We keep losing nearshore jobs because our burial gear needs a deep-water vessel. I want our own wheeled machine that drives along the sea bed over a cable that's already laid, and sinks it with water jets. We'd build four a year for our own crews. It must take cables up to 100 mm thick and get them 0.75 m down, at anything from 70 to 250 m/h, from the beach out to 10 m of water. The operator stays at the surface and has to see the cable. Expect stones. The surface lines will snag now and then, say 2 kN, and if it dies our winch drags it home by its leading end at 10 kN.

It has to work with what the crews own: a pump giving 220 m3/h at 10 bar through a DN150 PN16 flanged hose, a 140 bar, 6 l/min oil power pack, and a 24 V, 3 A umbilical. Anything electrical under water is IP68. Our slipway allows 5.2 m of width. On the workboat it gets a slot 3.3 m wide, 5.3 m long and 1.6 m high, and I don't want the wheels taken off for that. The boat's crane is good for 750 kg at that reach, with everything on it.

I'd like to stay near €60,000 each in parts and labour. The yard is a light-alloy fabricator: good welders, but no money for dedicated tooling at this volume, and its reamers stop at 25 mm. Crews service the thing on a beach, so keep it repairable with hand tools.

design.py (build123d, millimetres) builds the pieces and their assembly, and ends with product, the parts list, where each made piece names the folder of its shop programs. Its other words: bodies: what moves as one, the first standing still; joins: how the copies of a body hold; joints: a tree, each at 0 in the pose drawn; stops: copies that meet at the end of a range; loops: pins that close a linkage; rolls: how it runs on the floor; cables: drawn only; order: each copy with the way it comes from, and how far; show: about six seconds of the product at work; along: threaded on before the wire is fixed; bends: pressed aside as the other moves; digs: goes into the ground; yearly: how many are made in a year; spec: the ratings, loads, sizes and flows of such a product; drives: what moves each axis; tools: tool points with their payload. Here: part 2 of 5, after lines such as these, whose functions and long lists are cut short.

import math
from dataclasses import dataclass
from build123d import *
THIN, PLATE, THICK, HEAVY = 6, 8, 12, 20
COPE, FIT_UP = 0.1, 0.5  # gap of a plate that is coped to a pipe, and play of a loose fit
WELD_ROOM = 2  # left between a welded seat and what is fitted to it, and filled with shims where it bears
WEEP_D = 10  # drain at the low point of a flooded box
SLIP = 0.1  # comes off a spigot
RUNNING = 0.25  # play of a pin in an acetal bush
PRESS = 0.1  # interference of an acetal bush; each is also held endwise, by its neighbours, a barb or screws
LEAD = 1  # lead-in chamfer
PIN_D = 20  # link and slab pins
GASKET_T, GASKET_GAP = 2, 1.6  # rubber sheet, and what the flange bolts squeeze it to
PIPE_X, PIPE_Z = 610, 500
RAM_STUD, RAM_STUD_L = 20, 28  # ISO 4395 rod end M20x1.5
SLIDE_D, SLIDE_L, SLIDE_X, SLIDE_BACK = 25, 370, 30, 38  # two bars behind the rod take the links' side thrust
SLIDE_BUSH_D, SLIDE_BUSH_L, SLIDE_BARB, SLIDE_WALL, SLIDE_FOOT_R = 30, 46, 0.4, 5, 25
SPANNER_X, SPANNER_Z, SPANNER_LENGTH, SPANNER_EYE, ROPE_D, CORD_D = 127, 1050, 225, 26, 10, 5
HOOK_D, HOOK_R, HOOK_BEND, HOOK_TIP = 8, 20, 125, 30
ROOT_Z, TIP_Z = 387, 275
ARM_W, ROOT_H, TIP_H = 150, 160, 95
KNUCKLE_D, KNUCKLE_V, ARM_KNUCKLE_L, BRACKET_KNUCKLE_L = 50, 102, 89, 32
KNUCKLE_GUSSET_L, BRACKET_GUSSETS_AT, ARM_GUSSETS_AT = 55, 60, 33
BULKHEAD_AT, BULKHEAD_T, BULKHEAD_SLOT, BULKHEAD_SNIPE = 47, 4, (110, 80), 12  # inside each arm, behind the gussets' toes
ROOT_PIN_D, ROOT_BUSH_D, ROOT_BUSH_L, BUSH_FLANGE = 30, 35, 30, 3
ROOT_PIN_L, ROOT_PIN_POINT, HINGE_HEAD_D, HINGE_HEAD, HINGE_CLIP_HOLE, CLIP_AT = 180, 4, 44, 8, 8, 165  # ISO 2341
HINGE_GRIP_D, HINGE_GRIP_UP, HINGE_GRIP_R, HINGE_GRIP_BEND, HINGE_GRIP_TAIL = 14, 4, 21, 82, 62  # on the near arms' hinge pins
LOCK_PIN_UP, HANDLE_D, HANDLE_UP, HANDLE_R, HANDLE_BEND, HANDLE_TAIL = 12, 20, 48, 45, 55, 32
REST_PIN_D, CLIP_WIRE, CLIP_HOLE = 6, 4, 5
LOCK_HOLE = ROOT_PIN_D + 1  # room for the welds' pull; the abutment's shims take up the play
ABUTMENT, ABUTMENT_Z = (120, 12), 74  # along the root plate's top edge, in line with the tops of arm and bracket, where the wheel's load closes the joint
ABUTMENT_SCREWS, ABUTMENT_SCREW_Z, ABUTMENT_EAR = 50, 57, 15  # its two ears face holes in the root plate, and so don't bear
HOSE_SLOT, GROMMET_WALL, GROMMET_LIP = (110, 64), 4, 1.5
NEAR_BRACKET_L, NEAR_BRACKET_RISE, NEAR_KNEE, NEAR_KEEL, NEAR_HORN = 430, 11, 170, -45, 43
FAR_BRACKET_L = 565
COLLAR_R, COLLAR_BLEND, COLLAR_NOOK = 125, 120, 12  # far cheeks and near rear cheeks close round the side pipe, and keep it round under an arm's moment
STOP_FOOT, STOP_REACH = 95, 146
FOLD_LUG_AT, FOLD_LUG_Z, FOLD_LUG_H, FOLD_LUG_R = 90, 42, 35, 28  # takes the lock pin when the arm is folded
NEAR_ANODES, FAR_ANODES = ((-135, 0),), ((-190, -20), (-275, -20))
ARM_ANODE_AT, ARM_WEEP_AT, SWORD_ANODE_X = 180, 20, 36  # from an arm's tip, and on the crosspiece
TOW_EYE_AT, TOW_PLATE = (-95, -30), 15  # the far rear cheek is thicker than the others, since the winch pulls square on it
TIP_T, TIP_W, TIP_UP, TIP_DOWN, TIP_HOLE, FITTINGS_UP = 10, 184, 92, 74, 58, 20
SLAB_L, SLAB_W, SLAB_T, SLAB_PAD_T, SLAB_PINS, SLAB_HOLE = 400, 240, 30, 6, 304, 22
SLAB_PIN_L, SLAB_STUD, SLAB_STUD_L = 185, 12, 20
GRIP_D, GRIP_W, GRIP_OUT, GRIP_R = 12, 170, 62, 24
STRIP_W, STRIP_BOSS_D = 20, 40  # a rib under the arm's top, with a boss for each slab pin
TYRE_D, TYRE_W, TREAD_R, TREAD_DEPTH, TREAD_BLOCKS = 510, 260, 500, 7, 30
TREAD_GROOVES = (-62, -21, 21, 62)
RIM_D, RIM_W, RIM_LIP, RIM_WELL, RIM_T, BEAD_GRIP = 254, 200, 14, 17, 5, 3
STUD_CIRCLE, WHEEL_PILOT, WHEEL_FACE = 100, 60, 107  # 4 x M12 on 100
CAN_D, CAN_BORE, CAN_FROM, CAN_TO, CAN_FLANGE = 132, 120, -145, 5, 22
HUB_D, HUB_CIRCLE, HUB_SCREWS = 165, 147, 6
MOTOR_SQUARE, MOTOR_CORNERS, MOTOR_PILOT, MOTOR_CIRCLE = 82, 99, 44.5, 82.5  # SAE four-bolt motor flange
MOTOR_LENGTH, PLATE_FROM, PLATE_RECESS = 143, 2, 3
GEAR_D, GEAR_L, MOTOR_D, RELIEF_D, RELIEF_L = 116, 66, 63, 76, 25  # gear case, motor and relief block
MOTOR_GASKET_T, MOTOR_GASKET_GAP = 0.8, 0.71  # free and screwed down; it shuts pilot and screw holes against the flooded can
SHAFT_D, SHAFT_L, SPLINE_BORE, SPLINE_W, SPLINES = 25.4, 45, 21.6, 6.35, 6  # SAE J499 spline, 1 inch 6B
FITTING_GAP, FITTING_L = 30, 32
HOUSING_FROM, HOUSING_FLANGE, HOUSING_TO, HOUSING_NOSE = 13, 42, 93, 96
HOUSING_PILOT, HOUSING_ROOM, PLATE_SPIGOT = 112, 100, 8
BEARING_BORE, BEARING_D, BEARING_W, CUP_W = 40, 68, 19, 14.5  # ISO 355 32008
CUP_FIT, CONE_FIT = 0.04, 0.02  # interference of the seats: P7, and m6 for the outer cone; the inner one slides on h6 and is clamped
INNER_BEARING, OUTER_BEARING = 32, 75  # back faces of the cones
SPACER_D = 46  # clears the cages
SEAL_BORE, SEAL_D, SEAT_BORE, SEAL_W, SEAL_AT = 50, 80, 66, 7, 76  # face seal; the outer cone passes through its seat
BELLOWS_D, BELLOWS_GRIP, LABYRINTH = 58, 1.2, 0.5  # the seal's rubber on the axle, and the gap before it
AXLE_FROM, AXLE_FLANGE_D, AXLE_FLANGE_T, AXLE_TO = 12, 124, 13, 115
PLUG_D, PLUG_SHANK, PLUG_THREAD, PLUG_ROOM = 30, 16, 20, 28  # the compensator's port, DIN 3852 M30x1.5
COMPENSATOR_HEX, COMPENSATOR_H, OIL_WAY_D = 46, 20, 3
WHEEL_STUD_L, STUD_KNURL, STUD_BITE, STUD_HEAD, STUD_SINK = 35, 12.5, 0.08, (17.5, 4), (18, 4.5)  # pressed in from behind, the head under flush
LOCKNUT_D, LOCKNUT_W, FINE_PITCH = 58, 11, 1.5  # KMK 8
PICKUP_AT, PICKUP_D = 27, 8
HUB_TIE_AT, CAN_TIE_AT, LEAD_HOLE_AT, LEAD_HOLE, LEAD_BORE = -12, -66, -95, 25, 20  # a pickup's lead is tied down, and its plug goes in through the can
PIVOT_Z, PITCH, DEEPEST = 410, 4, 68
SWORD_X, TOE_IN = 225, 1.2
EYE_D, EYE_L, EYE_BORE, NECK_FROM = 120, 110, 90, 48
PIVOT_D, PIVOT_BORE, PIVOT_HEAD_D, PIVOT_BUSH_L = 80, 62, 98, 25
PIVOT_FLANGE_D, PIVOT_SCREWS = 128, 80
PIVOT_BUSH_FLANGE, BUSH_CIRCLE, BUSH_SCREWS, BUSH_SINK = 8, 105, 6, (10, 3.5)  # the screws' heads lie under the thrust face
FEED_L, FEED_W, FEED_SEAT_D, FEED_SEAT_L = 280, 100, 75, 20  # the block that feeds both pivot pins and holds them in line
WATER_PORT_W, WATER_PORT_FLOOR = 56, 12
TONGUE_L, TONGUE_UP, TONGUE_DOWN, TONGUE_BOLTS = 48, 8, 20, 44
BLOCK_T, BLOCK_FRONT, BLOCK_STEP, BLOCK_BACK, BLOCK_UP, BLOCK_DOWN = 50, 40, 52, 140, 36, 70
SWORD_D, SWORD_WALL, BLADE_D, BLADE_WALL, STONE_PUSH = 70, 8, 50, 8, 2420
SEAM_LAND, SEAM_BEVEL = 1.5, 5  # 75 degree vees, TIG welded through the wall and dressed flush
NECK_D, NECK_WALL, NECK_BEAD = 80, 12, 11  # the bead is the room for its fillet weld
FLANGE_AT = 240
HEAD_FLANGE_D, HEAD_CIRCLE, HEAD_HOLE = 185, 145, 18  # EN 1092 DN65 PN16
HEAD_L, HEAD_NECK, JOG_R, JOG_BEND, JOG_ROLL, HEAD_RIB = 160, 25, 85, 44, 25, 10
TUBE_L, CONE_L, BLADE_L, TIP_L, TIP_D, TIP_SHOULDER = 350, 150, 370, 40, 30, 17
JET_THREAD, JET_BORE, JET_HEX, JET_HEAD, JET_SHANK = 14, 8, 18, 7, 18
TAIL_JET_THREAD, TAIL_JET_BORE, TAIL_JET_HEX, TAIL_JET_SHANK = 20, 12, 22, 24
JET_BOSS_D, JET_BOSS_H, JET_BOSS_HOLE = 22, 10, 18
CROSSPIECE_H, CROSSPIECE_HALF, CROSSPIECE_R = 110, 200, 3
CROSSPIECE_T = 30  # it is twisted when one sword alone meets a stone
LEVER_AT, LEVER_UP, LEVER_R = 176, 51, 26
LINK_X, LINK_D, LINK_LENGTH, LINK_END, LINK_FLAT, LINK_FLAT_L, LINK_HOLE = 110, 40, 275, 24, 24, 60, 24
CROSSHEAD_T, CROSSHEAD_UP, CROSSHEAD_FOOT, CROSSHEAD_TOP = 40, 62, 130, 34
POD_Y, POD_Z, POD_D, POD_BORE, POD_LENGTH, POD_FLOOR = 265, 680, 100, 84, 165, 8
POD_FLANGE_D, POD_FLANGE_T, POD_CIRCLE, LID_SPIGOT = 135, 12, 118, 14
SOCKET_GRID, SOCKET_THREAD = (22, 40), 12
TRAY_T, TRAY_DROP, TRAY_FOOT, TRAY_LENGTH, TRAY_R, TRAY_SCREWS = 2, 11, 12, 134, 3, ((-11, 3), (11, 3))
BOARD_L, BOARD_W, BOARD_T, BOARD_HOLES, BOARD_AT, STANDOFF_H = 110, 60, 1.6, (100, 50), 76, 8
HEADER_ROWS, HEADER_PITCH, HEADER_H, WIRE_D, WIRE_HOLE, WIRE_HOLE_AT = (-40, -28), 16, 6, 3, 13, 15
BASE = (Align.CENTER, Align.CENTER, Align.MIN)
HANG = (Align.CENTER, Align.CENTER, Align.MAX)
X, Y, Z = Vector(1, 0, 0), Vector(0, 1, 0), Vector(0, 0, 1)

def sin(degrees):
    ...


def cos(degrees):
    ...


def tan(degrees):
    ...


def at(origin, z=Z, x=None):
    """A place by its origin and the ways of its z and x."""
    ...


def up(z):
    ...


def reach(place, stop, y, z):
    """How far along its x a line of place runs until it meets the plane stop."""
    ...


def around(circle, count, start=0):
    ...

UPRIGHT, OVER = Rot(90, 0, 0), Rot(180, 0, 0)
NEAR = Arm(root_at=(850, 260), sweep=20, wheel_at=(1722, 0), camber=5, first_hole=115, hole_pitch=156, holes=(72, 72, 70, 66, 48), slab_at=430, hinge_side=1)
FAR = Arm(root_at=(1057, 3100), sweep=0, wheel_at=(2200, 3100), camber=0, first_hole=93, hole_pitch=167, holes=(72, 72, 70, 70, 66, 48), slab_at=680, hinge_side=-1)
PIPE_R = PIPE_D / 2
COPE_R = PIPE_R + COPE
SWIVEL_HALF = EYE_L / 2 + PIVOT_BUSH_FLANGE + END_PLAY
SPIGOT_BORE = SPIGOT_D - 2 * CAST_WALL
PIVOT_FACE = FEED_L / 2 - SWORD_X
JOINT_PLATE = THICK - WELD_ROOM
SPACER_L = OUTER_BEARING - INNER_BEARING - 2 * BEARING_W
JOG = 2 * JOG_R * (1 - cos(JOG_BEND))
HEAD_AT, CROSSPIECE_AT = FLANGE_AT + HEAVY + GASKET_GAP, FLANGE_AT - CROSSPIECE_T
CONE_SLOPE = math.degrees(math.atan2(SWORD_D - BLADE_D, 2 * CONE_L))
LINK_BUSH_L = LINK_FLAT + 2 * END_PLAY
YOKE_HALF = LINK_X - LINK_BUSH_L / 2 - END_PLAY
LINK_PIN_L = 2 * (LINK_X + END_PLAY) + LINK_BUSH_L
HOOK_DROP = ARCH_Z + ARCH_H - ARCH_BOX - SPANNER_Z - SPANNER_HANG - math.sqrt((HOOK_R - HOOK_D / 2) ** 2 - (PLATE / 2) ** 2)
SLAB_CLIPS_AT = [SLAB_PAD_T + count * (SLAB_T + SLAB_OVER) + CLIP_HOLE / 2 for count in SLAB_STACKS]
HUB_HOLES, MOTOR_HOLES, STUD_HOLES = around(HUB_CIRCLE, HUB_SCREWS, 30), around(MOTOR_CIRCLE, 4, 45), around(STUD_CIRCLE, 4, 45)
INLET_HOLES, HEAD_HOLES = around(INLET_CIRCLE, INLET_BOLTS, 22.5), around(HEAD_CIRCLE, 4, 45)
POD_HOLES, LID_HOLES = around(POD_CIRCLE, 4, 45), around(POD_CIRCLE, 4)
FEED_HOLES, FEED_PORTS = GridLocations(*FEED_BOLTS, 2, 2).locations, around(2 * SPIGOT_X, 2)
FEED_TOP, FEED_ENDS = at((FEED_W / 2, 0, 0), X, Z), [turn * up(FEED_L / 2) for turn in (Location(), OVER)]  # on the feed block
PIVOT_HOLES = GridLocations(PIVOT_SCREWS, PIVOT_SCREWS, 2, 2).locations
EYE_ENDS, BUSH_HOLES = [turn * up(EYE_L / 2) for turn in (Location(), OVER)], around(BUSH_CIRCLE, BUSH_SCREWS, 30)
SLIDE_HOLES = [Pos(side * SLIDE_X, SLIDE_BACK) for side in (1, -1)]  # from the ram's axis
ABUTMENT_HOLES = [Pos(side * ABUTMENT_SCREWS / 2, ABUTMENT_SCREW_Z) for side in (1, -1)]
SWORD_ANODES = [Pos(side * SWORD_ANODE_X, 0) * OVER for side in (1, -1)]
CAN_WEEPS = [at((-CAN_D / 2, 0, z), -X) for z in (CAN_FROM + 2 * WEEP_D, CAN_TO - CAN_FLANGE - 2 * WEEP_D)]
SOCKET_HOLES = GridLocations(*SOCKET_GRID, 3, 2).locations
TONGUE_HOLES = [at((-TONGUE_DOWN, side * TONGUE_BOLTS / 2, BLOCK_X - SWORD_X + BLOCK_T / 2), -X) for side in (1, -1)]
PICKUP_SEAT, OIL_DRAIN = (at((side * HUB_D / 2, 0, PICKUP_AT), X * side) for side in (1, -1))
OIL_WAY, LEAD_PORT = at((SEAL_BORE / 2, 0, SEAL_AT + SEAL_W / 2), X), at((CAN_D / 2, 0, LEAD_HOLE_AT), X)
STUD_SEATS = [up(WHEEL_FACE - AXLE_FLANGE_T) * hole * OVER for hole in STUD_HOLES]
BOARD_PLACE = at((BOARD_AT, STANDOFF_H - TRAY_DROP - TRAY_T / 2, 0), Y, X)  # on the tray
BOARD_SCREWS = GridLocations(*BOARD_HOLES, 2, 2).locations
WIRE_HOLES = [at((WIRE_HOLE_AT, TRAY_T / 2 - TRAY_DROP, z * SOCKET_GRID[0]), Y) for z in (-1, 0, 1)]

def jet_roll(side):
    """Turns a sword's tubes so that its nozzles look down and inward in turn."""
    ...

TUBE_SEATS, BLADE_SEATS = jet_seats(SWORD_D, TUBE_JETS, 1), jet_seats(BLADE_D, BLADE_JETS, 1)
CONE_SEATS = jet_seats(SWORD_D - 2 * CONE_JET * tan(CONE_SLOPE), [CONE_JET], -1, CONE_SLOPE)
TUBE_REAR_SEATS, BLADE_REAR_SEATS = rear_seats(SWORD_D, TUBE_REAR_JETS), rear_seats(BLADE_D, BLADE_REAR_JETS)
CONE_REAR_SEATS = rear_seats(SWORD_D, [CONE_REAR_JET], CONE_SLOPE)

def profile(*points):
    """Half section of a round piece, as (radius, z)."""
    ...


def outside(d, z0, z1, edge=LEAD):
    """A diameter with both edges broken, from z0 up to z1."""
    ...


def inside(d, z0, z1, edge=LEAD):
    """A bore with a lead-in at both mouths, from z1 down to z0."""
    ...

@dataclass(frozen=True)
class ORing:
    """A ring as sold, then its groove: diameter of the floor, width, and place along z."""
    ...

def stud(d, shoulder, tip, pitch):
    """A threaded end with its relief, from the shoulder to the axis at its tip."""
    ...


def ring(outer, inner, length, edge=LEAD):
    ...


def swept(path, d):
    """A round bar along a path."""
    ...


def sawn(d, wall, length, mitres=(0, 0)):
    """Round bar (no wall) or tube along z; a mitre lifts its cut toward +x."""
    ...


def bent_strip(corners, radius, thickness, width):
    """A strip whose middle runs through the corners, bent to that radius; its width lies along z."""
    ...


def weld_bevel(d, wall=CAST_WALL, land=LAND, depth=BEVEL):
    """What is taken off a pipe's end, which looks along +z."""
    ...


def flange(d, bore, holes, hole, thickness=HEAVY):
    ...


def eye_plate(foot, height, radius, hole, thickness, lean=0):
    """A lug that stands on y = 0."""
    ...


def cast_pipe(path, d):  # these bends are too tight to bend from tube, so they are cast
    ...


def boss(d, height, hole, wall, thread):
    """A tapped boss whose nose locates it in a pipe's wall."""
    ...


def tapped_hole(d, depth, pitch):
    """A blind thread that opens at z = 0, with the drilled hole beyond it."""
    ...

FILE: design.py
def make_spanner_hook():
    with BuildLine(Plane.XZ) as path:
        Line((0, 0), (0, HOOK_DROP))
        bend = JernArc((0, HOOK_DROP), (0, 1), HOOK_R, -HOOK_BEND)
        Line(bend @ 1, bend @ 1 + (bend % 1) * HOOK_TIP)
    return swept(path.wire(), HOOK_D)


def make_nozzle_spanner():
    """The jaw fits the cutting nozzles, the ring the tail nozzles."""
    with BuildPart() as part:
        with BuildSketch() as plan:
            Circle(SPANNER_EYE)
            Rectangle(22, SPANNER_LENGTH, align=(Align.CENTER, Align.MAX))
            with Locations((0, -SPANNER_LENGTH)):
                Circle(21)
            fillet(plan.vertices().filter_by(lambda v: abs(v.X) < 12), 40)
            with Locations((0, 6 - SPANNER_LENGTH)):
                RectangleRounded(JET_HEX + FIT_UP, 2 * JET_HEX, 5, align=(Align.CENTER, Align.MAX), mode=Mode.SUBTRACT)
            RegularPolygon((TAIL_JET_HEX + FIT_UP) / 2, 6, major_radius=False, rotation=30, mode=Mode.SUBTRACT)
        extrude(amount=PLATE / 2, both=True)
    return part.part


# ---------------------------------------------------------------- Root brackets and arms

BRACKET_WEB_V, BRACKET_INSIDE = (ARM_W - THICK) / 2, ARM_W - 2 * THICK
NEAR_BRACKET_TOP = NEAR.root * Pos(-THICK, 0, ROOT_H / 2) * Rot(0, NEAR_BRACKET_RISE, 0)
NEAR_BRACKET_FLOOR = dict(corners=[(-NEAR_BRACKET_L, NEAR_KEEL + PLATE / 2), (-NEAR_KNEE, NEAR_KEEL + PLATE / 2), (-THICK - 1, (PLATE - ROOT_H) / 2)],
    radius=2.5 * PLATE, thickness=PLATE, width=BRACKET_INSIDE)


def near_bracket_web(side):
    """The side pipe crosses it at a slant. The front one is a cradle; the rear one is a collar, with play to slide along the pipe."""
    pipe, rear = NEAR.pipe_at(side * BRACKET_WEB_V), side > 0
    seat = COPE_R + FIT_UP * rear
    with BuildPart() as part:
        with BuildSketch() as plan:
            Polygon((-THICK, -ROOT_H / 2), (-THICK, ROOT_H / 2), (pipe, ROOT_H / 2 - (pipe + THICK) * tan(NEAR_BRACKET_RISE)), (pipe, NEAR_HORN),
                (-NEAR_BRACKET_L, NEAR_HORN), (-NEAR_BRACKET_L, NEAR_KEEL), (-NEAR_KNEE, NEAR_KEEL), align=None)
            if rear:
                with Locations((pipe, PIPE_Z - ROOT_Z)):
                    Ellipse(COLLAR_R / cos(NEAR.sweep), COLLAR_R, rotation=180)
                fillet(plan.vertices().sort_by_distance((pipe + COLLAR_R, ROOT_H / 2))[0], COLLAR_BLEND)
                fillet(plan.vertices().sort_by_distance((pipe - PIPE_R, NEAR_HORN))[0], COLLAR_NOOK)
                with Locations(*NEAR_ANODES):
                    Circle(8 / 2, mode=Mode.SUBTRACT)
            with Locations((pipe, PIPE_Z - ROOT_Z)):
                Ellipse(seat / cos(NEAR.sweep) + THICK / 2 * tan(NEAR.sweep), seat, mode=Mode.SUBTRACT)
        extrude(amount=THICK / 2, both=True)
    return part.part


def make_near_front_cheek():
    return near_bracket_web(-1)


def make_near_rear_cheek():
    return near_bracket_web(1)


def far_bracket_web(anodes, thickness=THICK):
    """A collar, with play to slide along the side pipe, which lies in its bottom."""
    pipe = FAR.pipe_at(0)
    with BuildPart() as part:
        with BuildSketch() as plan:
            with Locations((-THICK, 0)):
                Rectangle(FAR_BRACKET_L - THICK, ROOT_H, align=(Align.MAX, Align.CENTER))
            with Locations((pipe, PIPE_Z - ROOT_Z)):
                Circle(COLLAR_R)
            fillet(plan.vertices().sort_by_distance((pipe + COLLAR_R, ROOT_H / 2))[0], COLLAR_BLEND)
            with Locations((pipe, PIPE_Z - ROOT_Z - COPE_R)):
                Circle(COPE_R + FIT_UP, align=(Align.CENTER, Align.MIN), mode=Mode.SUBTRACT)
            if anodes:
                with Locations(*anodes):
                    Circle(8 / 2, mode=Mode.SUBTRACT)
        extrude(amount=thickness / 2, both=True)
    return part.part


def make_far_front_cheek():
    return far_bracket_web(())


def make_far_rear_cheek():
    return far_bracket_web(FAR_ANODES, TOW_PLATE)


def make_near_bracket_top():
    half, pipe = BRACKET_INSIDE / 2, at((PIPE_X + PIPE_R, 0, 0), X)
    with BuildPart() as part:
        with BuildSketch():
            Polygon((0, -half), (0, half), *((reach(NEAR_BRACKET_TOP, pipe, y, -PLATE), y) for y in (half, -half)), align=None)
        extrude(amount=PLATE / 2, both=True)
    return part.part


def make_near_bracket_floor():
    return bent_strip(**NEAR_BRACKET_FLOOR)


def far_bracket_cover(length):
    with BuildPart() as part:
        Box(length - THICK, BRACKET_INSIDE + THICK - TOW_PLATE, PLATE, align=(Align.MAX, Align.CENTER, Align.CENTER))
    return part.part


def make_far_bracket_top():
    return far_bracket_cover(-FAR.pipe_at(0) - math.sqrt(COPE_R ** 2 - (PIPE_Z - ROOT_Z - ROOT_H / 2) ** 2))


def make_far_bracket_floor():
    return far_bracket_cover(FAR_BRACKET_L)


def joint_plate(tabs, hole):
    """Closes a box at the root joint; each tab, as (height, length), reaches a knuckle. hole: for the abutment's screws, or their heads and its ears."""
    with BuildPart() as part:
        with BuildSketch():
            Rectangle(ARM_W, ROOT_H)
            for height, length in tabs:
                with Locations((0, height)):
                    Rectangle(2 * KNUCKLE_V - KNUCKLE_D, length)
            SlotOverall(*HOSE_SLOT, mode=Mode.SUBTRACT)
            with Locations(*ABUTMENT_HOLES):
                Circle(hole / 2, mode=Mode.SUBTRACT)
            with Locations((0, PLATE + WEEP_D - ROOT_H / 2)):
                Circle(WEEP_D / 2, mode=Mode.SUBTRACT)
        extrude(amount=JOINT_PLATE)
    return part.part


def make_bracket_end():
    return joint_plate([(side * (ROOT_H - BRACKET_KNUCKLE_L) / 2, BRACKET_KNUCKLE_L) for side in (1, -1)], 6)


def make_root_plate():
    return joint_plate([(0, ARM_KNUCKLE_L)], ABUTMENT_EAR + 2 * WELD_ROOM)


def make_abutment():
    """A pack of shims, made up at fitting so that the lock pin goes in by hand. Drawn as one plate"""
    with BuildPart() as part:
        with BuildSketch():
            with Locations((0, ABUTMENT_Z)):
                RectangleRounded(*ABUTMENT, 2)
            with Locations(*ABUTMENT_HOLES):
                Rectangle(ABUTMENT_EAR, ABUTMENT_Z - ABUTMENT_SCREW_Z, align=(Align.CENTER, Align.MIN))
                Circle(ABUTMENT_EAR / 2)
                Circle(6.6 / 2, mode=Mode.SUBTRACT)
        extrude(amount=2 * WELD_ROOM)
    return part.part


def make_lock_knuckle():
    return ring(KNUCKLE_D, LOCK_HOLE, BRACKET_KNUCKLE_L)


SET_SCREW_HOLE = at((KNUCKLE_D / 2, 0, BRACKET_KNUCKLE_L / 2), X)


def make_hinge_knuckle():
    with BuildPart() as part:
        add(ring(KNUCKLE_D, ROOT_PIN_D + RUNNING, BRACKET_KNUCKLE_L))
        with Locations(SET_SCREW_HOLE):
            Hole(8 / 2, KNUCKLE_D / 2)  # a set screw keeps the hinge pin still
    return part.part


def make_arm_knuckle():
    return ring(KNUCKLE_D, ROOT_BUSH_D, ARM_KNUCKLE_L)


def make_knuckle_gusset():
    """Leads a knuckle's pull into the side of its box. Drawn about the pin."""
    web, r = ARM_W / 2 - KNUCKLE_V, KNUCKLE_D / 2
    with BuildPart() as part:
        with BuildSketch():
            Polygon((THICK, web), (KNUCKLE_GUSSET_L, web), (KNUCKLE_GUSSET_L, web + 5), (THICK + 10, r), (THICK, r), align=None)
            Circle(r + COPE, mode=Mode.SUBTRACT)
        extrude(amount=HEAVY / 2, both=True)
    return part.part


def flanged_bush(seat, bore, length, flange_d, steps=(), flange_t=BUSH_FLANGE):
    """The flange bears at z = 0. steps: a groove or barb on the seat."""
    r = (seat + PRESS) / 2
    with BuildPart() as part:
        revolve(profile(
            (r - 0.5, -length), (r, 2 * LEAD - length), *steps, (r, 0), (flange_d / 2, 0), (flange_d / 2, flange_t),
            *inside(bore, -length, flange_t, 0.8)), Axis.Z)
    return part.part


def make_root_bush():
    return flanged_bush(ROOT_BUSH_D, ROOT_PIN_D + RUNNING, ROOT_BUSH_L, KNUCKLE_D - 2)


def make_fold_stop():
    """Reaches round the hinge to where the folded arm's web lies. The lock pin then drops through the fold lug into its hole."""
    web = KNUCKLE_V - ARM_W / 2
    clear = KNUCKLE_D / 2 + 5
    with BuildPart() as part:
        with BuildSketch() as plan:
            Polygon((-clear, 0), (-clear, web + clear), (web, web + clear), (web, STOP_REACH), (-KNUCKLE_D, STOP_REACH), (-STOP_FOOT, 0), align=None)
            fillet(plan.vertices().sort_by_distance((-clear, web + clear))[0], KNUCKLE_D / 2)
            with Locations((web - FOLD_LUG_H, web + FOLD_LUG_AT)):
                Circle(LOCK_HOLE / 2, mode=Mode.SUBTRACT)
        extrude(amount=THICK / 2, both=True)
    return part.part


def make_fold_lug():
    return eye_plate(2 * FOLD_LUG_R + 4, FOLD_LUG_H, FOLD_LUG_R, LOCK_HOLE, THICK)


def make_hinge_grip():
    with BuildLine(Plane.XZ) as path:
        Line((0, 0), (0, HINGE_GRIP_UP))
        bend = JernArc((0, HINGE_GRIP_UP), (0, 1), HINGE_GRIP_R, -HINGE_GRIP_BEND)
        Line(bend @ 1, bend @ 1 + (bend % 1) * HINGE_GRIP_TAIL)
    return swept(path.wire(), HINGE_GRIP_D)


def root_pin(hole, *top):
    """A pointed shank under z = 0, with its clip hole. top: the rest of its half section."""
    r = ROOT_PIN_D / 2
    with BuildPart() as part:
        revolve(profile((0, -ROOT_PIN_L), (r - ROOT_PIN_POINT / 2, -ROOT_PIN_L), (r, ROOT_PIN_POINT - ROOT_PIN_L), *top), Axis.Z)
        with Locations(at((0, 0, -CLIP_AT), X)):
            Hole(hole / 2)
    return part.part


def make_lock_pin():
    """Hangs by its rest pin on the upper knuckle, at z = 0; a clip under the lower knuckle keeps it in."""
    with BuildPart() as part:
        add(root_pin(CLIP_HOLE, (ROOT_PIN_D / 2, LOCK_PIN_UP - LEAD), (ROOT_PIN_D / 2 - LEAD, LOCK_PIN_UP), (0, LOCK_PIN_UP)))
        with Locations(at((0, 0, REST_PIN_D / 2), X)):
            Hole(REST_PIN_D / 2)
    return part.part


def make_lock_handle():
    """TIG welded on the lock pin's top, clear of its loaded length."""
    with BuildLine(Plane.XZ) as path:
        Line((0, 0), (0, HANDLE_UP))
        bend = JernArc((0, HANDLE_UP), (0, 1), HANDLE_R, -HANDLE_BEND)
        Line(bend @ 1, bend @ 1 + (bend % 1) * HANDLE_TAIL)
    with BuildPart() as part:
        add(swept(path.wire(), HANDLE_D))
        chamfer(part.faces().filter_by(GeomType.PLANE).edges(), LEAD)
    return part.part


def arm_web(arm, side):
    def edge(level):
        run = min(reach(arm.face(level), arm.tip, side * y, 0) for y in (ARM_W / 2, ARM_W / 2 - PLATE))
        return [(THICK + s * cos(arm.slope(level)), level * ROOT_H / 2 - s * sin(arm.slope(level))) for s in (0, run)]

    with BuildPart() as part:
        with BuildSketch():
            Polygon(*edge(-1), *reversed(edge(1)), align=None)
            for k, d in enumerate(arm.holes):
                x = arm.first_hole + k * arm.hole_pitch
                with Locations((x, (THICK - x) * tan(arm.slope(0)))):
                    Circle(d / 2, mode=Mode.SUBTRACT)
        extrude(amount=PLATE / 2, both=True)
    return part.part


def arm_cover(arm, level):
    half, depths = ARM_W / 2 - PLATE, (0, -level * PLATE)
    start = max(reach(arm.face(level), arm.root * at((THICK, 0, 0), X), 0, z) for z in depths)
    with BuildPart() as part:
        with BuildSketch():
            Polygon((start, half), (start, -half), *((min(reach(arm.face(level), arm.tip, y, z) for z in depths), y) for y in (-half, half)), align=None)
            if level > 0:
                with Locations((arm.slab_at, 0)), Locations(*around(SLAB_PINS, 2)):
                    Circle(13 / 2, mode=Mode.SUBTRACT)
            else:
                for back, d in ((ARM_ANODE_AT, 8), (ARM_WEEP_AT, WEEP_D)):
                    with Locations(arm.from_tip(back)):
                        Circle(d / 2, mode=Mode.SUBTRACT)
        extrude(amount=PLATE / 2, both=True)
    return part.part


def make_near_front_web():
    return arm_web(NEAR, -1)


def make_near_rear_web():
    return arm_web(NEAR, 1)


def make_far_web():
    return arm_web(FAR, 1)


def make_near_arm_top():
    return arm_cover(NEAR, 1)


def make_near_arm_floor():
    return arm_cover(NEAR, -1)


def make_far_arm_top():
    return arm_cover(FAR, 1)


def make_far_arm_floor():
    return arm_cover(FAR, -1)


def bulkhead(arm):
    """Ties the webs together where the knuckle gussets pry at them. The hoses pass clear through its slot; air, water and the box's beads pass its cut corners."""
    top, floor = (level * (ROOT_H / 2 - PLATE / cos(arm.slope(level))) - (x - THICK) * tan(arm.slope(level))
                  for level, x in ((1, BULKHEAD_AT + BULKHEAD_T), (-1, BULKHEAD_AT)))
    with BuildPart() as part:
        with BuildSketch() as plan:
            with Locations((0, (top + floor) / 2)):
                Rectangle(ARM_W - 2 * PLATE, top - floor - 2 * COPE)
                chamfer(plan.vertices(), BULKHEAD_SNIPE)
                SlotOverall(*BULKHEAD_SLOT, mode=Mode.SUBTRACT)
        extrude(amount=BULKHEAD_T)
    return part.part


def make_near_bulkhead():
    return bulkhead(NEAR)


def make_far_bulkhead():
    return bulkhead(FAR)


def make_tip_plate():
    with BuildPart() as part:
        with BuildSketch() as plan:
            with Locations(((TIP_UP - TIP_DOWN) / 2, 0)):
                Rectangle(TIP_UP + TIP_DOWN, TIP_W)
            fillet(plan.vertices().group_by(Axis.X)[0], 50)
            fillet(plan.vertices().group_by(Axis.X)[-1], 15)
            with Locations((FITTINGS_UP, 0)):
                Circle(TIP_HOLE / 2, mode=Mode.SUBTRACT)
        extrude(amount=TIP_T)
    return part.part


def make_pin_strip():
    with BuildPart() as part:
        with BuildSketch():
            Rectangle(SLAB_PINS, STRIP_W)
            with Locations(*around(SLAB_PINS, 2)):
                Circle(STRIP_BOSS_D / 2)
                Circle(SLAB_STUD / 2, mode=Mode.SUBTRACT)
        extrude(amount=HEAVY)
    return part.part


# ---------------------------------------------------------------- Ballast


def ballast_plate(width, thickness):
    with BuildPart() as part:
        with BuildSketch():
            RectangleRounded(SLAB_L, width, 16)
            with Locations(*around(SLAB_PINS, 2)):
                Circle(SLAB_HOLE / 2, mode=Mode.SUBTRACT)
        extrude(amount=thickness)
    return part.part


def make_slab():
    return ballast_plate(SLAB_W, SLAB_T)


def make_slab_pad():  # keeps the steel off the aluminium
    return ballast_plate(ARM_W - 3 * PLATE, SLAB_PAD_T)


def make_slab_handle():
    with BuildLine() as path:
        FilletPolyline((0, -GRIP_W / 2), (GRIP_OUT, -GRIP_W / 2), (GRIP_OUT, GRIP_W / 2), (0, GRIP_W / 2), radius=GRIP_R)
    return swept(path.wire(), GRIP_D)


def make_slab_pin():
    with BuildPart() as part:
        revolve(profile(*reversed(stud(SLAB_STUD, 0, -PLATE - SLAB_STUD_L, 1.75)), (PIN_D / 2, 0), (PIN_D / 2, SLAB_PIN_L - 6), (PIN_D / 2 - 3, SLAB_PIN_L),
            (0, SLAB_PIN_L)), Axis.Z)
        with Locations(*(at((0, 0, z), X) for z in SLAB_CLIPS_AT)):
            Hole(CLIP_HOLE / 2)
    return part.part

# ---------------------------------------------------------------- Wheel drives


def make_motor_can():
    step = CAN_TO - CAN_FLANGE
    with BuildPart() as part:
        revolve(profile((CAN_D / 2, CAN_FROM), (CAN_D / 2, step - 3), (CAN_D / 2 + 3, step), *outside(HUB_D, step, CAN_TO), (CAN_BORE / 2 + 0.5, CAN_TO),
            (CAN_BORE / 2, CAN_TO - 0.5), (CAN_BORE / 2, CAN_FROM)), Axis.Z)
        with Locations(Pos(0, 0, CAN_TO)), Locations(*HUB_HOLES):
            Hole(8 / 2, CAN_FLANGE)
        with Locations(*CAN_WEEPS):
            Hole(WEEP_D / 2, CAN_D - CAN_BORE)
        with Locations(LEAD_PORT):
            Hole(LEAD_HOLE / 2, CAN_D - CAN_BORE)  # on the far wheels it only lets the air out
    return part.part


PLATE_TO = HOUSING_FROM + PLATE_SPIGOT
PLATE_RING = ORing(109, 2, floor=109, width=2.65, at=HOUSING_FROM + PLATE_SPIGOT / 2)
MOTOR_SCREW_AT = PLATE_TO - 11


def make_motor_plate():
    back, front, nut_room = (CAN_BORE - SLIP) / 2, (HOUSING_PILOT - SLIP) / 2, LOCKNUT_D / 2 + 1
    with BuildPart() as part:
        revolve(profile(
            (back - 0.5, PLATE_FROM), (back, PLATE_FROM + 0.5), (back, CAN_TO), *outside(HUB_D, CAN_TO, HOUSING_FROM, 0.5), (front, HOUSING_FROM),
            *PLATE_RING.groove(2 * front), (front, PLATE_TO - LEAD), (front - 0.5, PLATE_TO), (nut_room, PLATE_TO), (nut_room, PLATE_TO - PLATE_RECESS),
            *inside(MOTOR_PILOT, PLATE_FROM, PLATE_TO - PLATE_RECESS, 0.5)), Axis.Z)
        with Locations(Pos(0, 0, PLATE_TO)):
            with Locations(*MOTOR_HOLES):
                CounterBoreHole(11 / 2, 18 / 2, PLATE_TO - MOTOR_SCREW_AT)
            with Locations(*HUB_HOLES):
                Hole(9 / 2)
    return part.part


def make_bearing_housing():
    seat, web, nose, pilot = (BEARING_D - CUP_FIT) / 2, BEARING_D / 2 - 3.5, HOUSING_NOSE / 2, HOUSING_PILOT / 2
    with BuildPart() as part:
        revolve(profile(
            *outside(HUB_D, HOUSING_FROM, HOUSING_FLANGE), (nose + 6, HOUSING_FLANGE), (nose, HOUSING_FLANGE + 6), (nose, HOUSING_TO - LEAD), (nose - LEAD, HOUSING_TO),
            (SEAL_D / 2 + 0.5, HOUSING_TO), (SEAL_D / 2, HOUSING_TO - LEAD), (SEAL_D / 2, SEAL_AT), (seat + 0.5, SEAL_AT), (seat, SEAL_AT - LEAD),
            (seat, OUTER_BEARING - BEARING_W), (web, OUTER_BEARING - BEARING_W), (web, INNER_BEARING + BEARING_W),
            (seat, INNER_BEARING + BEARING_W), (seat, INNER_BEARING + LEAD), (seat + LEAD, INNER_BEARING), (HOUSING_ROOM / 2, INNER_BEARING),
            (HOUSING_ROOM / 2, PLATE_TO + 0.5), (pilot, PLATE_TO + 0.5), (pilot, HOUSING_FROM + 1.5), (pilot + 0.7, HOUSING_FROM)), Axis.Z)
        with Locations(*HUB_HOLES):
            Hole(9 / 2)
        with Locations(PICKUP_SEAT, OIL_DRAIN):
            Hole(PICKUP_D / 2, HUB_D / 4)  # the hub is filled from below and bled above; 4 cm3 more then charge the compensator
    return part.part


def spline_teeth(play):
    with BuildSketch() as teeth:
        with PolarLocations(0, SPLINES):
            Rectangle((SHAFT_D - play) / 2, SPLINE_W - play, align=(Align.MIN, Align.CENTER))
    return teeth.sketch


def make_axle():
    flange_at, pilot, seat = WHEEL_FACE - AXLE_FLANGE_T, (WHEEL_PILOT - SLIP) / 2, (BEARING_BORE + CONE_FIT) / 2
    core, collar, collar_at = (PLUG_D - FINE_PITCH) / 2, SEAL_D / 2 - LABYRINTH, SEAL_AT + 2 * SEAL_W
    with BuildPart() as part:
        revolve(profile(
            *reversed(stud(BEARING_BORE, INNER_BEARING + 3, AXLE_FROM, FINE_PITCH)[:-1]), (BEARING_BORE / 2, INNER_BEARING + 3),
            (BEARING_BORE / 2, INNER_BEARING + BEARING_W), (seat, OUTER_BEARING - BEARING_W), (seat, OUTER_BEARING), (SEAL_BORE / 2 - 0.7, OUTER_BEARING),
            (SEAL_BORE / 2, OUTER_BEARING + 1.5), (SEAL_BORE / 2, collar_at), (collar, collar_at), (collar, flange_at), *outside(AXLE_FLANGE_D, flange_at, WHEEL_FACE),
            (pilot, WHEEL_FACE), (pilot, AXLE_TO - LEAD), (pilot - LEAD, AXLE_TO), (PLUG_D / 2, AXLE_TO), (PLUG_D / 2, AXLE_TO - PLUG_THREAD),
            (core, AXLE_TO - PLUG_THREAD), (core, AXLE_TO - PLUG_ROOM), (SPLINE_BORE / 2, AXLE_TO - PLUG_ROOM), (SPLINE_BORE / 2, AXLE_FROM + LEAD),
            (SPLINE_BORE / 2 + LEAD, AXLE_FROM)), Axis.Z)
        extrude(spline_teeth(0), AXLE_TO, mode=Mode.SUBTRACT)
        with Locations(*STUD_SEATS):
            CounterBoreHole(STUD_KNURL / 2, STUD_SINK[0] / 2, STUD_SINK[1], AXLE_FLANGE_T)
        with Locations(OIL_WAY):
            Hole(OIL_WAY_D / 2, SEAL_BORE / 2)  # from the compensator to the room behind the seal
    return part.part


def make_bearing_spacer():
    """Faced to suit its pair of bearings, so that they have 0.05 of end play with the nut tight."""
    return ring(SPACER_D, BEARING_BORE + RUNNING, SPACER_L, 0.5)


# ---------------------------------------------------------------- Swivels, linkage and swords

PIVOT_RING = ORing(73, 4, floor=73.5, width=5, at=(EYE_L - PIVOT_BUSH_L) / 2)  # between pin and bush
BUSH_RING = ORing(87, 2, floor=87, width=2.65, at=-PIVOT_BUSH_L / 2)  # between bush and eye
FEED_RING = ORing(70, 3, floor=70.4, width=4.15, at=PIVOT_FACE - FEED_SEAT_L / 2)  # between pin and feed block
WATER_PORT_TURN = 90 + DEEPEST / 2  # the port looks along the middle of the swing
FEED_THREAD, PIVOT_THREAD, SLIDE_THREAD, ANODE_THREAD, BUSH_THREAD = (12, 22, 1.75), (8, 21, 1.25), (12, 24, 1.75), (8, 12, 1.25), (5, 14, 0.8)  # size, depth, pitch


def make_feed_block():
    """Its bore runs along z, and +x is up. The water's thrust on the two pins cancels in it."""
    with BuildPart() as part:
        Box(FEED_W, FEED_W, FEED_L)
        seat, end = FEED_SEAT_D / 2, FEED_L / 2
        half = [(PIVOT_BORE / 2, end - FEED_SEAT_L), (seat, end - FEED_SEAT_L), (seat, end - 2.5), (seat + LEAD, end), (0, end)]
        revolve(profile(*half, *((r, -z) for r, z in reversed(half))), Axis.Z, mode=Mode.SUBTRACT)
        with Locations(FEED_TOP):
            with Locations(*FEED_PORTS):
                Hole(SPIGOT_BORE / 2, FEED_W / 2)
            with Locations(*FEED_HOLES):
                add(tapped_hole(*FEED_THREAD), mode=Mode.SUBTRACT)
        with Locations(*FEED_ENDS), Locations(*PIVOT_HOLES):
            add(tapped_hole(*PIVOT_THREAD), mode=Mode.SUBTRACT)
    return part.part


def pivot_pin(side):
    """Water enters by the spigot at -z and leaves by the port in the middle. +x is up."""
    journal, spigot, head = PIVOT_D - RUNNING, (FEED_SEAT_D - SLIP) / 2, PIVOT_FACE + THICK
    mouth, end = PIVOT_FACE - FEED_SEAT_L + LEAD, SWIVEL_HALF + TONGUE_L
    with BuildPart() as part:
        revolve(profile(
            (PIVOT_BORE / 2 + LEAD, mouth), (spigot - LEAD, mouth), (spigot, mouth + LEAD), *FEED_RING.groove(2 * spigot), (spigot, PIVOT_FACE),
            *outside(PIVOT_FLANGE_D, PIVOT_FACE, head, 0.5), (PIVOT_HEAD_D / 2, head), (PIVOT_HEAD_D / 2, -SWIVEL_HALF), (journal / 2, -SWIVEL_HALF),
            *PIVOT_RING.groove(journal, -1), *PIVOT_RING.groove(journal),
            (journal / 2, end - 2), (journal / 2 - LEAD, end), (0, end), (0, WATER_PORT_W / 2 + 2), (PIVOT_BORE / 2, WATER_PORT_W / 2 + 2),
            (PIVOT_BORE / 2, mouth + LEAD)), Axis.Z)
        with Locations(*PIVOT_HOLES):
            Hole(9 / 2)
        with Locations(Rot(0, 0, side * WATER_PORT_TURN) * Pos(WATER_PORT_FLOOR, 0, 0)):
            Box(PIVOT_D, PIVOT_D, WATER_PORT_W, align=(Align.MIN, Align.CENTER, Align.CENTER), mode=Mode.SUBTRACT)
        with Locations(Pos(TONGUE_UP, 0, SWIVEL_HALF), Rot(0, 0, 180) * Pos(TONGUE_DOWN, 0, SWIVEL_HALF)):
            Box(PIVOT_D, PIVOT_D, TONGUE_L, align=(Align.MIN, Align.CENTER, Align.MIN), mode=Mode.SUBTRACT)
        with Locations(*TONGUE_HOLES):
            Hole(13 / 2)
    return part.part


def make_right_pivot_pin():
    return pivot_pin(1)


def make_left_pivot_pin():
    return pivot_pin(-1)


def make_pivot_shim():
    """Made up to the gap that is left over a tongue once the feed block is bolted tight."""
    with BuildPart() as part:
        with BuildSketch():
            RectangleRounded(TONGUE_BOLTS + 30, BLOCK_T - 8, 4)
            with Locations(*around(TONGUE_BOLTS, 2)):
                Circle(13 / 2, mode=Mode.SUBTRACT)
        extrude(amount=WELD_ROOM)
    return part.part


def make_pivot_bush():
    """At 10 bar the water pushes it out of the eye with 1.34 kN. Its screws take that, 220 N each, and keep it from turning when the cold eases its fit."""
    with BuildPart() as part:
        add(flanged_bush(EYE_BORE, PIVOT_D, PIVOT_BUSH_L, EYE_D, BUSH_RING.groove(EYE_BORE + PRESS), PIVOT_BUSH_FLANGE))
        with Locations(up(PIVOT_BUSH_FLANGE)), Locations(*BUSH_HOLES):
            CounterBoreHole(5.5 / 2, BUSH_SINK[0] / 2, BUSH_SINK[1])
    return part.part


def make_swivel_eye():
    with BuildPart() as part:
        revolve(profile(*outside(EYE_D, -EYE_L / 2, EYE_L / 2), *inside(EYE_BORE, -EYE_L / 2, EYE_L / 2)), Axis.Z)
        with Locations(at((EYE_D / 2, 0, 0), X)):
            CounterBoreHole(NECK_D / 2 - NECK_WALL, (NECK_D + FIT_UP) / 2, EYE_D / 2 - NECK_FROM, EYE_D / 2)
        with Locations(*EYE_ENDS), Locations(*BUSH_HOLES):
            add(tapped_hole(*BUSH_THREAD), mode=Mode.SUBTRACT)
    return part.part


def make_neck():
    return sawn(NECK_D, NECK_WALL, FLANGE_AT - NECK_FROM)


def make_sword_flange():
    return flange(HEAD_FLANGE_D, SWORD_D - 2 * SWORD_WALL, HEAD_HOLES, HEAD_HOLE)


def make_head_flange():
    """The stainless twin of the neck's flange."""
    return make_sword_flange()


def make_head_gasket():
    return flange(HEAD_FLANGE_D, SWORD_D - 2 * SWORD_WALL, HEAD_HOLES, HEAD_HOLE, GASKET_T)


def make_crosspiece():
    with BuildPart() as part:
        with BuildSketch() as front:
            Rectangle(2 * SWORD_X, CROSSPIECE_H)
            with Locations(*around(2 * SWORD_X, 2)):
                Circle(HEAD_FLANGE_D / 2)
                Circle(NECK_D / 2 + NECK_BEAD, mode=Mode.SUBTRACT)
                with Locations(*HEAD_HOLES):
                    Circle(HEAD_HOLE / 2, mode=Mode.SUBTRACT)
            Rectangle(2 * CROSSPIECE_HALF, HEAD_FLANGE_D, mode=Mode.INTERSECT)
            fillet(front.vertices().filter_by(lambda v: abs(v.X) > CROSSPIECE_HALF - 1), CROSSPIECE_R)
        extrude(amount=CROSSPIECE_T)
        with Locations(*SWORD_ANODES):
            add(tapped_hole(*ANODE_THREAD), mode=Mode.SUBTRACT)
    return part.part


def make_lever():
    """Its eye stands so high that the link pin draws out over the necks."""
    return eye_plate(CROSSPIECE_H, CROSSPIECE_AT - LEVER_AT, LEVER_R, PIN_D + RUNNING, HEAVY, LEVER_UP)


def make_link():
    with BuildPart() as part:
        revolve(profile((0, -LINK_END), *outside(LINK_D, -LINK_END, LINK_LENGTH + LINK_END, 3), (0, LINK_LENGTH + LINK_END)), Axis.Z)
        for z in (-LINK_END, LINK_LENGTH + LINK_END):
            with Locations(Pos(0, 0, z)), Locations(*around(LINK_FLAT, 2)):
                Box(LINK_D, LINK_D, 2 * LINK_FLAT_L, align=(Align.MIN, Align.CENTER, Align.CENTER), mode=Mode.SUBTRACT)
        with Locations(at((0, 0, 0), X), at((0, 0, LINK_LENGTH), X)):
            Hole(LINK_HOLE / 2)
    return part.part


def make_link_bush():
    return ring(LINK_HOLE + PRESS, PIN_D + RUNNING, LINK_BUSH_L, 0.5)


def make_link_pin():
    with BuildPart() as part:
        revolve(profile((0, -LINK_PIN_L / 2), *outside(PIN_D, -LINK_PIN_L / 2, LINK_PIN_L / 2), (0, LINK_PIN_L / 2)), Axis.Z)
        with Locations(Pos(0, 0, LINK_PIN_L / 2), OVER * Pos(0, 0, LINK_PIN_L / 2)):
            add(tapped_hole(*LINK_PIN_THREAD), mode=Mode.SUBTRACT)
    return part.part


LINK_PIN_THREAD, CROSSHEAD_THREAD, TRAY_THREAD = (10, 21, 1.5), (RAM_STUD, RAM_STUD_L + 4, FINE_PITCH), (4, 10, 0.7)  # size, depth, pitch
SLIDE_SEATS = [UPRIGHT.inverse() * up(CROSSHEAD_T / 2) * hole for hole in SLIDE_HOLES]  # on the crosshead
TOMMY_HOLE = at((SLIDE_D / 2, 0, 10 - SLIDE_L), X)


def make_crosshead():
    half = CROSSHEAD_T / 2
    right = [(YOKE_HALF, -half), (YOKE_HALF, half), (CROSSHEAD_FOOT / 2, half), (CROSSHEAD_TOP / 2, CROSSHEAD_UP)]
    with BuildPart() as part:
        with BuildSketch() as front:
            Polygon(*right, *((-x, y) for x, y in reversed(right)), align=None)
            fillet(front.vertices().filter_by(lambda v: abs(abs(v.X) - CROSSHEAD_FOOT / 2) < 1), 12)
        extrude(amount=half, both=True)
        boss_r = SLIDE_BUSH_D / 2 + SLIDE_WALL
        Box(2 * (SLIDE_X + boss_r), CROSSHEAD_T, SLIDE_BACK + boss_r, align=HANG)  # the shelf that runs on the slide bars
        with Locations(*SLIDE_SEATS):
            Hole(SLIDE_BUSH_D / 2)
        with Locations(at((0, 0, 0), X)):
            Hole((PIN_D + RUNNING) / 2)
        with Locations(at((0, CROSSHEAD_UP, 0), Y)):
            add(tapped_hole(*CROSSHEAD_THREAD), mode=Mode.SUBTRACT)
    return part.part


def make_slide_bar():
    """Hangs under the post plate, at z = 0. Its bolt is tightened with the crosshead at the top, which sets it parallel to the rod."""
    with BuildPart() as part:
        revolve(profile((0, -SLIDE_L), *outside(SLIDE_D - SLIP, -SLIDE_L, 0), (0, 0)), Axis.Z)
        add(tapped_hole(*SLIDE_THREAD), mode=Mode.SUBTRACT)
        with Locations(TOMMY_HOLE):
            Hole(8 / 2)
    return part.part


def make_slide_bush():
    """Its barb springs out under the shelf."""
    r, barb, under = (SLIDE_BUSH_D + PRESS) / 2, SLIDE_BUSH_D / 2 + SLIDE_BARB, -CROSSHEAD_T - RUNNING
    return flanged_bush(SLIDE_BUSH_D, SLIDE_D - SLIP + RUNNING, SLIDE_BUSH_L, SLIDE_BUSH_D + SLIDE_WALL, [(barb, under - LEAD), (barb, under), (r, under)])


def head_path():
    with BuildLine() as path:
        neck = Line((HEAVY, 0), (HEAD_NECK, 0))
        down = JernArc(neck @ 1, X, JOG_R, -JOG_BEND)
        level = JernArc(down @ 1, down % 1, JOG_R, JOG_BEND)
        Line(level @ 1, (HEAD_L, -JOG))
    return path.wire()


def make_sword_head():
    """The jog that drops a sword under its flange, which bears at x = 0."""
    return cast_pipe(head_path(), SWORD_D)


def make_head_gusset():
    back, top = SWORD_D / 2 + COPE, HEAD_FLANGE_D / 2 - 5
    with BuildPart() as part:
        with BuildSketch():
            with BuildLine():
                cope = JernArc((HEAD_NECK, back), X, JOG_R + back, -JOG_BEND)
                toe = JernArc(cope @ 1, cope % 1, JOG_R - back, JOG_BEND / 2)
                Polyline(toe @ 1, toe @ 1 + Z.cross(toe % 1) * 5, (HEAVY + 6, top), (HEAVY, top), (HEAVY, back), cope @ 0)
            make_face()
        extrude(amount=HEAD_RIB / 2, both=True)
    return part.part


def jet_tube(d, wall, length, seats, rear, toe_in=0):
    with BuildPart() as part:
        add(sawn(d, wall, length, (toe_in, 0)), rotation=(0, 0, 90))
        with Locations(OVER, up(length)):
            add(weld_bevel(d, wall, SEAM_LAND, SEAM_BEVEL), mode=Mode.SUBTRACT)
        with Locations(*seats):
            Hole(JET_BOSS_HOLE / 2, 2 * wall)
        with Locations(*rear):
            Hole(JET_THREAD / 2, 2 * wall)
    return part.part


def sword_tube(side):
    return jet_tube(SWORD_D, SWORD_WALL, TUBE_L, *([jet_roll(side) * seat for seat in row] for row in (TUBE_SEATS, TUBE_REAR_SEATS)), side * TOE_IN)


def make_right_sword_tube():
    return sword_tube(1)


def make_left_sword_tube():
    return sword_tube(-1)


def make_sword_blade():
    return jet_tube(BLADE_D, BLADE_WALL, BLADE_L, BLADE_SEATS, BLADE_REAR_SEATS)


def make_sword_cone():
    with BuildPart() as part:
        wide, narrow, taper = SWORD_D / 2 - SWORD_WALL, BLADE_D / 2 - BLADE_WALL, SEAM_BEVEL * tan(CONE_SLOPE)
        revolve(profile((wide, 0), (wide + SEAM_LAND, 0), (SWORD_D / 2 - taper, SEAM_BEVEL), (BLADE_D / 2 + taper, CONE_L - SEAM_BEVEL), (narrow + SEAM_LAND, CONE_L),
            (narrow, CONE_L)), Axis.Z)
        with Locations(*CONE_SEATS):
            Hole(JET_BOSS_HOLE / 2, 2 * SWORD_WALL)
        with Locations(*CONE_REAR_SEATS):
            Hole(JET_THREAD / 2, 2 * SWORD_WALL)
    return part.part


def make_sword_tip():
    with BuildPart() as part:
        bore = BLADE_D / 2 - BLADE_WALL
        revolve(profile((bore, 0), (bore + SEAM_LAND, 0), (BLADE_D / 2, SEAM_BEVEL), (BLADE_D / 2, TIP_SHOULDER), (TIP_D / 2, TIP_L), (TAIL_JET_THREAD / 2, TIP_L),
            (TAIL_JET_THREAD / 2, TIP_L - TAIL_JET_SHANK)), Axis.Z)
    return part.part


def make_nozzle_boss():
    return boss(JET_BOSS_D, JET_BOSS_H, JET_BOSS_HOLE, BLADE_WALL, JET_THREAD)


def nozzle(thread, bore, flats, shank):
    with BuildPart() as part:
        revolve(profile((bore / 2 + LEAD, -shank), *reversed(stud(thread, 0, -shank, FINE_PITCH)[:-1]), (flats * 0.6, 0), (flats * 0.6, JET_HEAD - 3),
            (flats / 2 - 1, JET_HEAD), (bore / 2, JET_HEAD), (bore / 2, -shank / 2)), Axis.Z)
        with BuildSketch():
            RegularPolygon(flats / 2, 6, major_radius=False)
        extrude(amount=shank, both=True, mode=Mode.INTERSECT)
    return part.part


def make_cutting_nozzle():
    return nozzle(JET_THREAD, JET_BORE, JET_HEX, JET_SHANK)


def make_tail_nozzle():
    return nozzle(TAIL_JET_THREAD, TAIL_JET_BORE, TAIL_JET_HEX, TAIL_JET_SHANK)


# ---------------------------------------------------------------- Electronics pod

LID_RING = ORing(79, 3, floor=79.4, width=4.15, at=-LID_SPIGOT / 2)
TRAY = dict(corners=[(TRAY_LENGTH, -TRAY_DROP), (TRAY_T / 2, -TRAY_DROP), (TRAY_T / 2, TRAY_FOOT)], radius=TRAY_R, thickness=TRAY_T, width=BOARD_W + 4)


def make_pod():
    """Its mouth is at z = 0."""
    r, bore = POD_D / 2, POD_BORE / 2
    with BuildPart() as part:
        revolve(profile((0, -POD_LENGTH), (r - 3, -POD_LENGTH), (r, 3 - POD_LENGTH), (r, -POD_FLANGE_T), *outside(POD_FLANGE_D, -POD_FLANGE_T, 0), (bore + LEAD, 0),
            (bore, -2.5), (bore, POD_FLOOR - POD_LENGTH), (0, POD_FLOOR - POD_LENGTH)), Axis.Z)
        with Locations(*POD_HOLES):
            Hole(6.6 / 2, POD_FLANGE_T)
        with Locations(*LID_HOLES):
            Hole(6 / 2, POD_FLANGE_T)
    return part.part


def make_pod_lid():
    r = (POD_BORE - SLIP) / 2
    with BuildPart() as part:
        revolve(profile((0, -LID_SPIGOT), (r - LEAD, -LID_SPIGOT), (r, LEAD - LID_SPIGOT), *LID_RING.groove(2 * r), (r, 0),
            *outside(POD_FLANGE_D, 0, POD_FLANGE_T), (0, POD_FLANGE_T)), Axis.Z)
        with Locations(*POD_HOLES, *LID_HOLES):
            Hole(6.6 / 2)
        with Locations(*SOCKET_HOLES):
            Hole(SOCKET_THREAD / 2)
        with Locations(*(Pos(x, y, -LID_SPIGOT) * OVER for x, y in TRAY_SCREWS)):
            add(tapped_hole(*TRAY_THREAD), mode=Mode.SUBTRACT)
    return part.part


def make_tray():
    with BuildPart() as part:
        add(bent_strip(**TRAY))
        with Locations(*(at((0, y, z), X) for z, y in TRAY_SCREWS)):
            Hole(4.5 / 2, 2 * TRAY_T)
        with Locations(*(BOARD_PLACE * hole for hole in BOARD_SCREWS)):
            Hole(4.2 / 2)
        with Locations(*WIRE_HOLES):
            Hole(WIRE_HOLE / 2)
    return part.part


def make_sensor_board():
    with BuildPart() as part:
        with BuildSketch():
            Rectangle(BOARD_L, BOARD_W)
            with Locations(*BOARD_SCREWS):
                Circle(3.2 / 2, mode=Mode.SUBTRACT)
        extrude(amount=BOARD_T)
    return part.part


# ---------------------------------------------------------------- Bought units


def make_tyre():
    r, seat, bead, half = TYRE_D / 2, RIM_D / 2, RIM_W / 2, TYRE_W / 2
    shoulder = (r - TREAD_R + math.sqrt(TREAD_R**2 - 85**2), 85)
    with BuildPart() as part:
        with BuildSketch(Plane.XZ):
            with BuildLine():
                tread = TangentArc((r, 0), shoulder, tangent=(0, 1))
                corner = JernArc(shoulder, tread % 1, 45, 72)
                TangentArc(corner @ 1, (seat + RIM_LIP + 2, bead + 10), tangent=corner % 1)
                Polyline((seat + RIM_LIP + 2, bead + 10), (seat + RIM_LIP, bead), (seat - BEAD_GRIP, bead), (seat - BEAD_GRIP, bead - 16),
                    (seat + RIM_LIP + 4, bead - 12))
                ThreePointArc((seat + RIM_LIP + 4, bead - 12), (r - 62, half - 12), (r - 24, 82))
                TangentArc((r - 14, 0), (r - 24, 82), tangent=(0, 1))
                mirror(about=Plane.XZ)
            make_face()
            for z in TREAD_GROOVES:
                with Locations((r - z * z / (2 * TREAD_R), z)):
                    Rectangle(2 * TREAD_DEPTH, 9, mode=Mode.SUBTRACT)
        revolve(axis=Axis.Z)
        with Locations(*(Rot(0, 0, 360 * k / TREAD_BLOCKS) for k in range(TREAD_BLOCKS))):
            with Locations(*(Pos(r, 0, side * 28) * Rot(side * 35, 0, 0) for side in (1, -1))):
                Box(2 * TREAD_DEPTH - 2, 8, 64, mode=Mode.SUBTRACT)
            with Locations(*(Rot(0, 0, 6) * Pos(r - 6, 0, side * 96) * Rot(0, -side * 20, 0) for side in (1, -1))):
                Box(20, 10, 78, mode=Mode.SUBTRACT)
    return part.part


def make_rim():
    seat, bead, well = RIM_D / 2, RIM_W / 2, RIM_D / 2 - RIM_WELL
    bed = [(seat + RIM_LIP, bead + RIM_T), (seat + RIM_LIP, bead), (seat, bead), (seat, 60), (well, 45)]
    with BuildPart() as part:
        revolve(profile(
            *bed, *((r, -z) for r, z in reversed(bed)), (seat - RIM_T, -bead - RIM_T), (seat - RIM_T, -62), (well - RIM_T, -47), (well - RIM_T, 47), (seat - RIM_T, 62),
            (seat - RIM_T, 78), (72, WHEEL_FACE), (WHEEL_PILOT / 2, WHEEL_FACE), (WHEEL_PILOT / 2, WHEEL_FACE + PLATE), (74, WHEEL_FACE + PLATE), (seat - RIM_T, 86),
            (seat - RIM_T, bead + RIM_T)), Axis.Z)
        with Locations(*STUD_HOLES):
            Hole(13 / 2)
        with Locations(Pos(0, 0, WHEEL_FACE)), Locations(*around(192, 8)):
            Hole(30 / 2, 30)
        with Locations(Rot(0, 0, 22.5) * at((seat - 18, 0, 88), (-0.4, 0, 1))):
            Cylinder(5, 30, align=BASE)  # the valve, by which the tyre is filled with water
    return part.part


def motor_flange():
    with BuildSketch() as outline:
        Rectangle(MOTOR_SQUARE, MOTOR_SQUARE)
        Circle(MOTOR_CORNERS / 2, mode=Mode.INTERSECT)
    return outline.sketch


def make_motor_gasket():
    with BuildPart() as part:
        extrude(motor_flange(), MOTOR_GASKET_T)
        Hole((MOTOR_PILOT + FIT_UP) / 2)
        with Locations(*MOTOR_HOLES):
            Hole(10.5 / 2)
    return part.part


def make_wheel_motor():
    """The gear case's flange bears at z = 0. Behind it lie the motor and its relief block, with two hose fittings."""
    with BuildPart() as part:
        extrude(motor_flange(), -THIN)
        revolve(profile((0, -MOTOR_LENGTH), *outside(RELIEF_D, -MOTOR_LENGTH, RELIEF_L - MOTOR_LENGTH), (MOTOR_D / 2, RELIEF_L - MOTOR_LENGTH), (MOTOR_D / 2, -GEAR_L),
            *outside(GEAR_D, -GEAR_L, -THIN, 3), (0, -THIN)), Axis.Z)
        Cylinder((MOTOR_PILOT - SLIP) / 2, 3, align=BASE)
        with Locations(*((FITTINGS_UP, side * FITTING_GAP / 2, -MOTOR_LENGTH) for side in (1, -1))):
            Cylinder(20 / 2, FITTING_L, align=HANG)
        Hole(SHAFT_D / 2, 40)
        with Locations((0, 0, -20)):
            Cylinder(36 / 2, 20, align=HANG, mode=Mode.SUBTRACT)
        with Locations(*MOTOR_HOLES):
            Hole(10 / 2, 18)
    return part.part


def make_motor_shaft():
    with BuildPart() as part:
        r = (SHAFT_D - SLIP) / 2
        revolve(profile((0, SLIP - 40), (17.9, SLIP - 40), (17.9, -20 - SLIP), (r, -20 - SLIP), (r, SHAFT_L - LEAD), (r - LEAD, SHAFT_L), (0, SHAFT_L)), Axis.Z)
        with BuildSketch(Plane.XY.offset(SHAFT_L)):
            Circle(SHAFT_D)
            Circle((SPLINE_BORE - SLIP) / 2, mode=Mode.SUBTRACT)
            add(spline_teeth(SLIP), mode=Mode.SUBTRACT)
        extrude(amount=-37, mode=Mode.SUBTRACT)
    return part.part


def make_bearing_cone():
    with BuildPart() as part:
        revolve(profile((BEARING_BORE / 2 + 1, 0), (26, 0), (32.05, BEARING_W - CUP_W), (28.4, BEARING_W), (BEARING_BORE / 2, BEARING_W), (BEARING_BORE / 2, 1)), Axis.Z)
    return part.part


def make_bearing_cup():
    with BuildPart() as part:
        revolve(profile((32.1, BEARING_W - CUP_W), (BEARING_D / 2, BEARING_W - CUP_W), (BEARING_D / 2, BEARING_W - 1), (BEARING_D / 2 - 1, BEARING_W),
            (28.45, BEARING_W)), Axis.Z)
    return part.part


def make_seal_seat():
    return ring(SEAL_D, SEAT_BORE, SEAL_W, 0.5)


def make_axle_seal():
    return ring(SEAL_D - 4, BELLOWS_D, SEAL_W, 0.5)


def make_seal_bellows():
    return ring(BELLOWS_D, SEAL_BORE - BELLOWS_GRIP, SEAL_W, 0.5)

def make_lock_nut():
    with BuildPart() as part:
        add(ring(LOCKNUT_D, BEARING_BORE, LOCKNUT_W, 0.5))
        with Locations(*around(LOCKNUT_D, 4, 45)):
            Box(5, 6, 2 * LOCKNUT_W, mode=Mode.SUBTRACT)
    return part.part
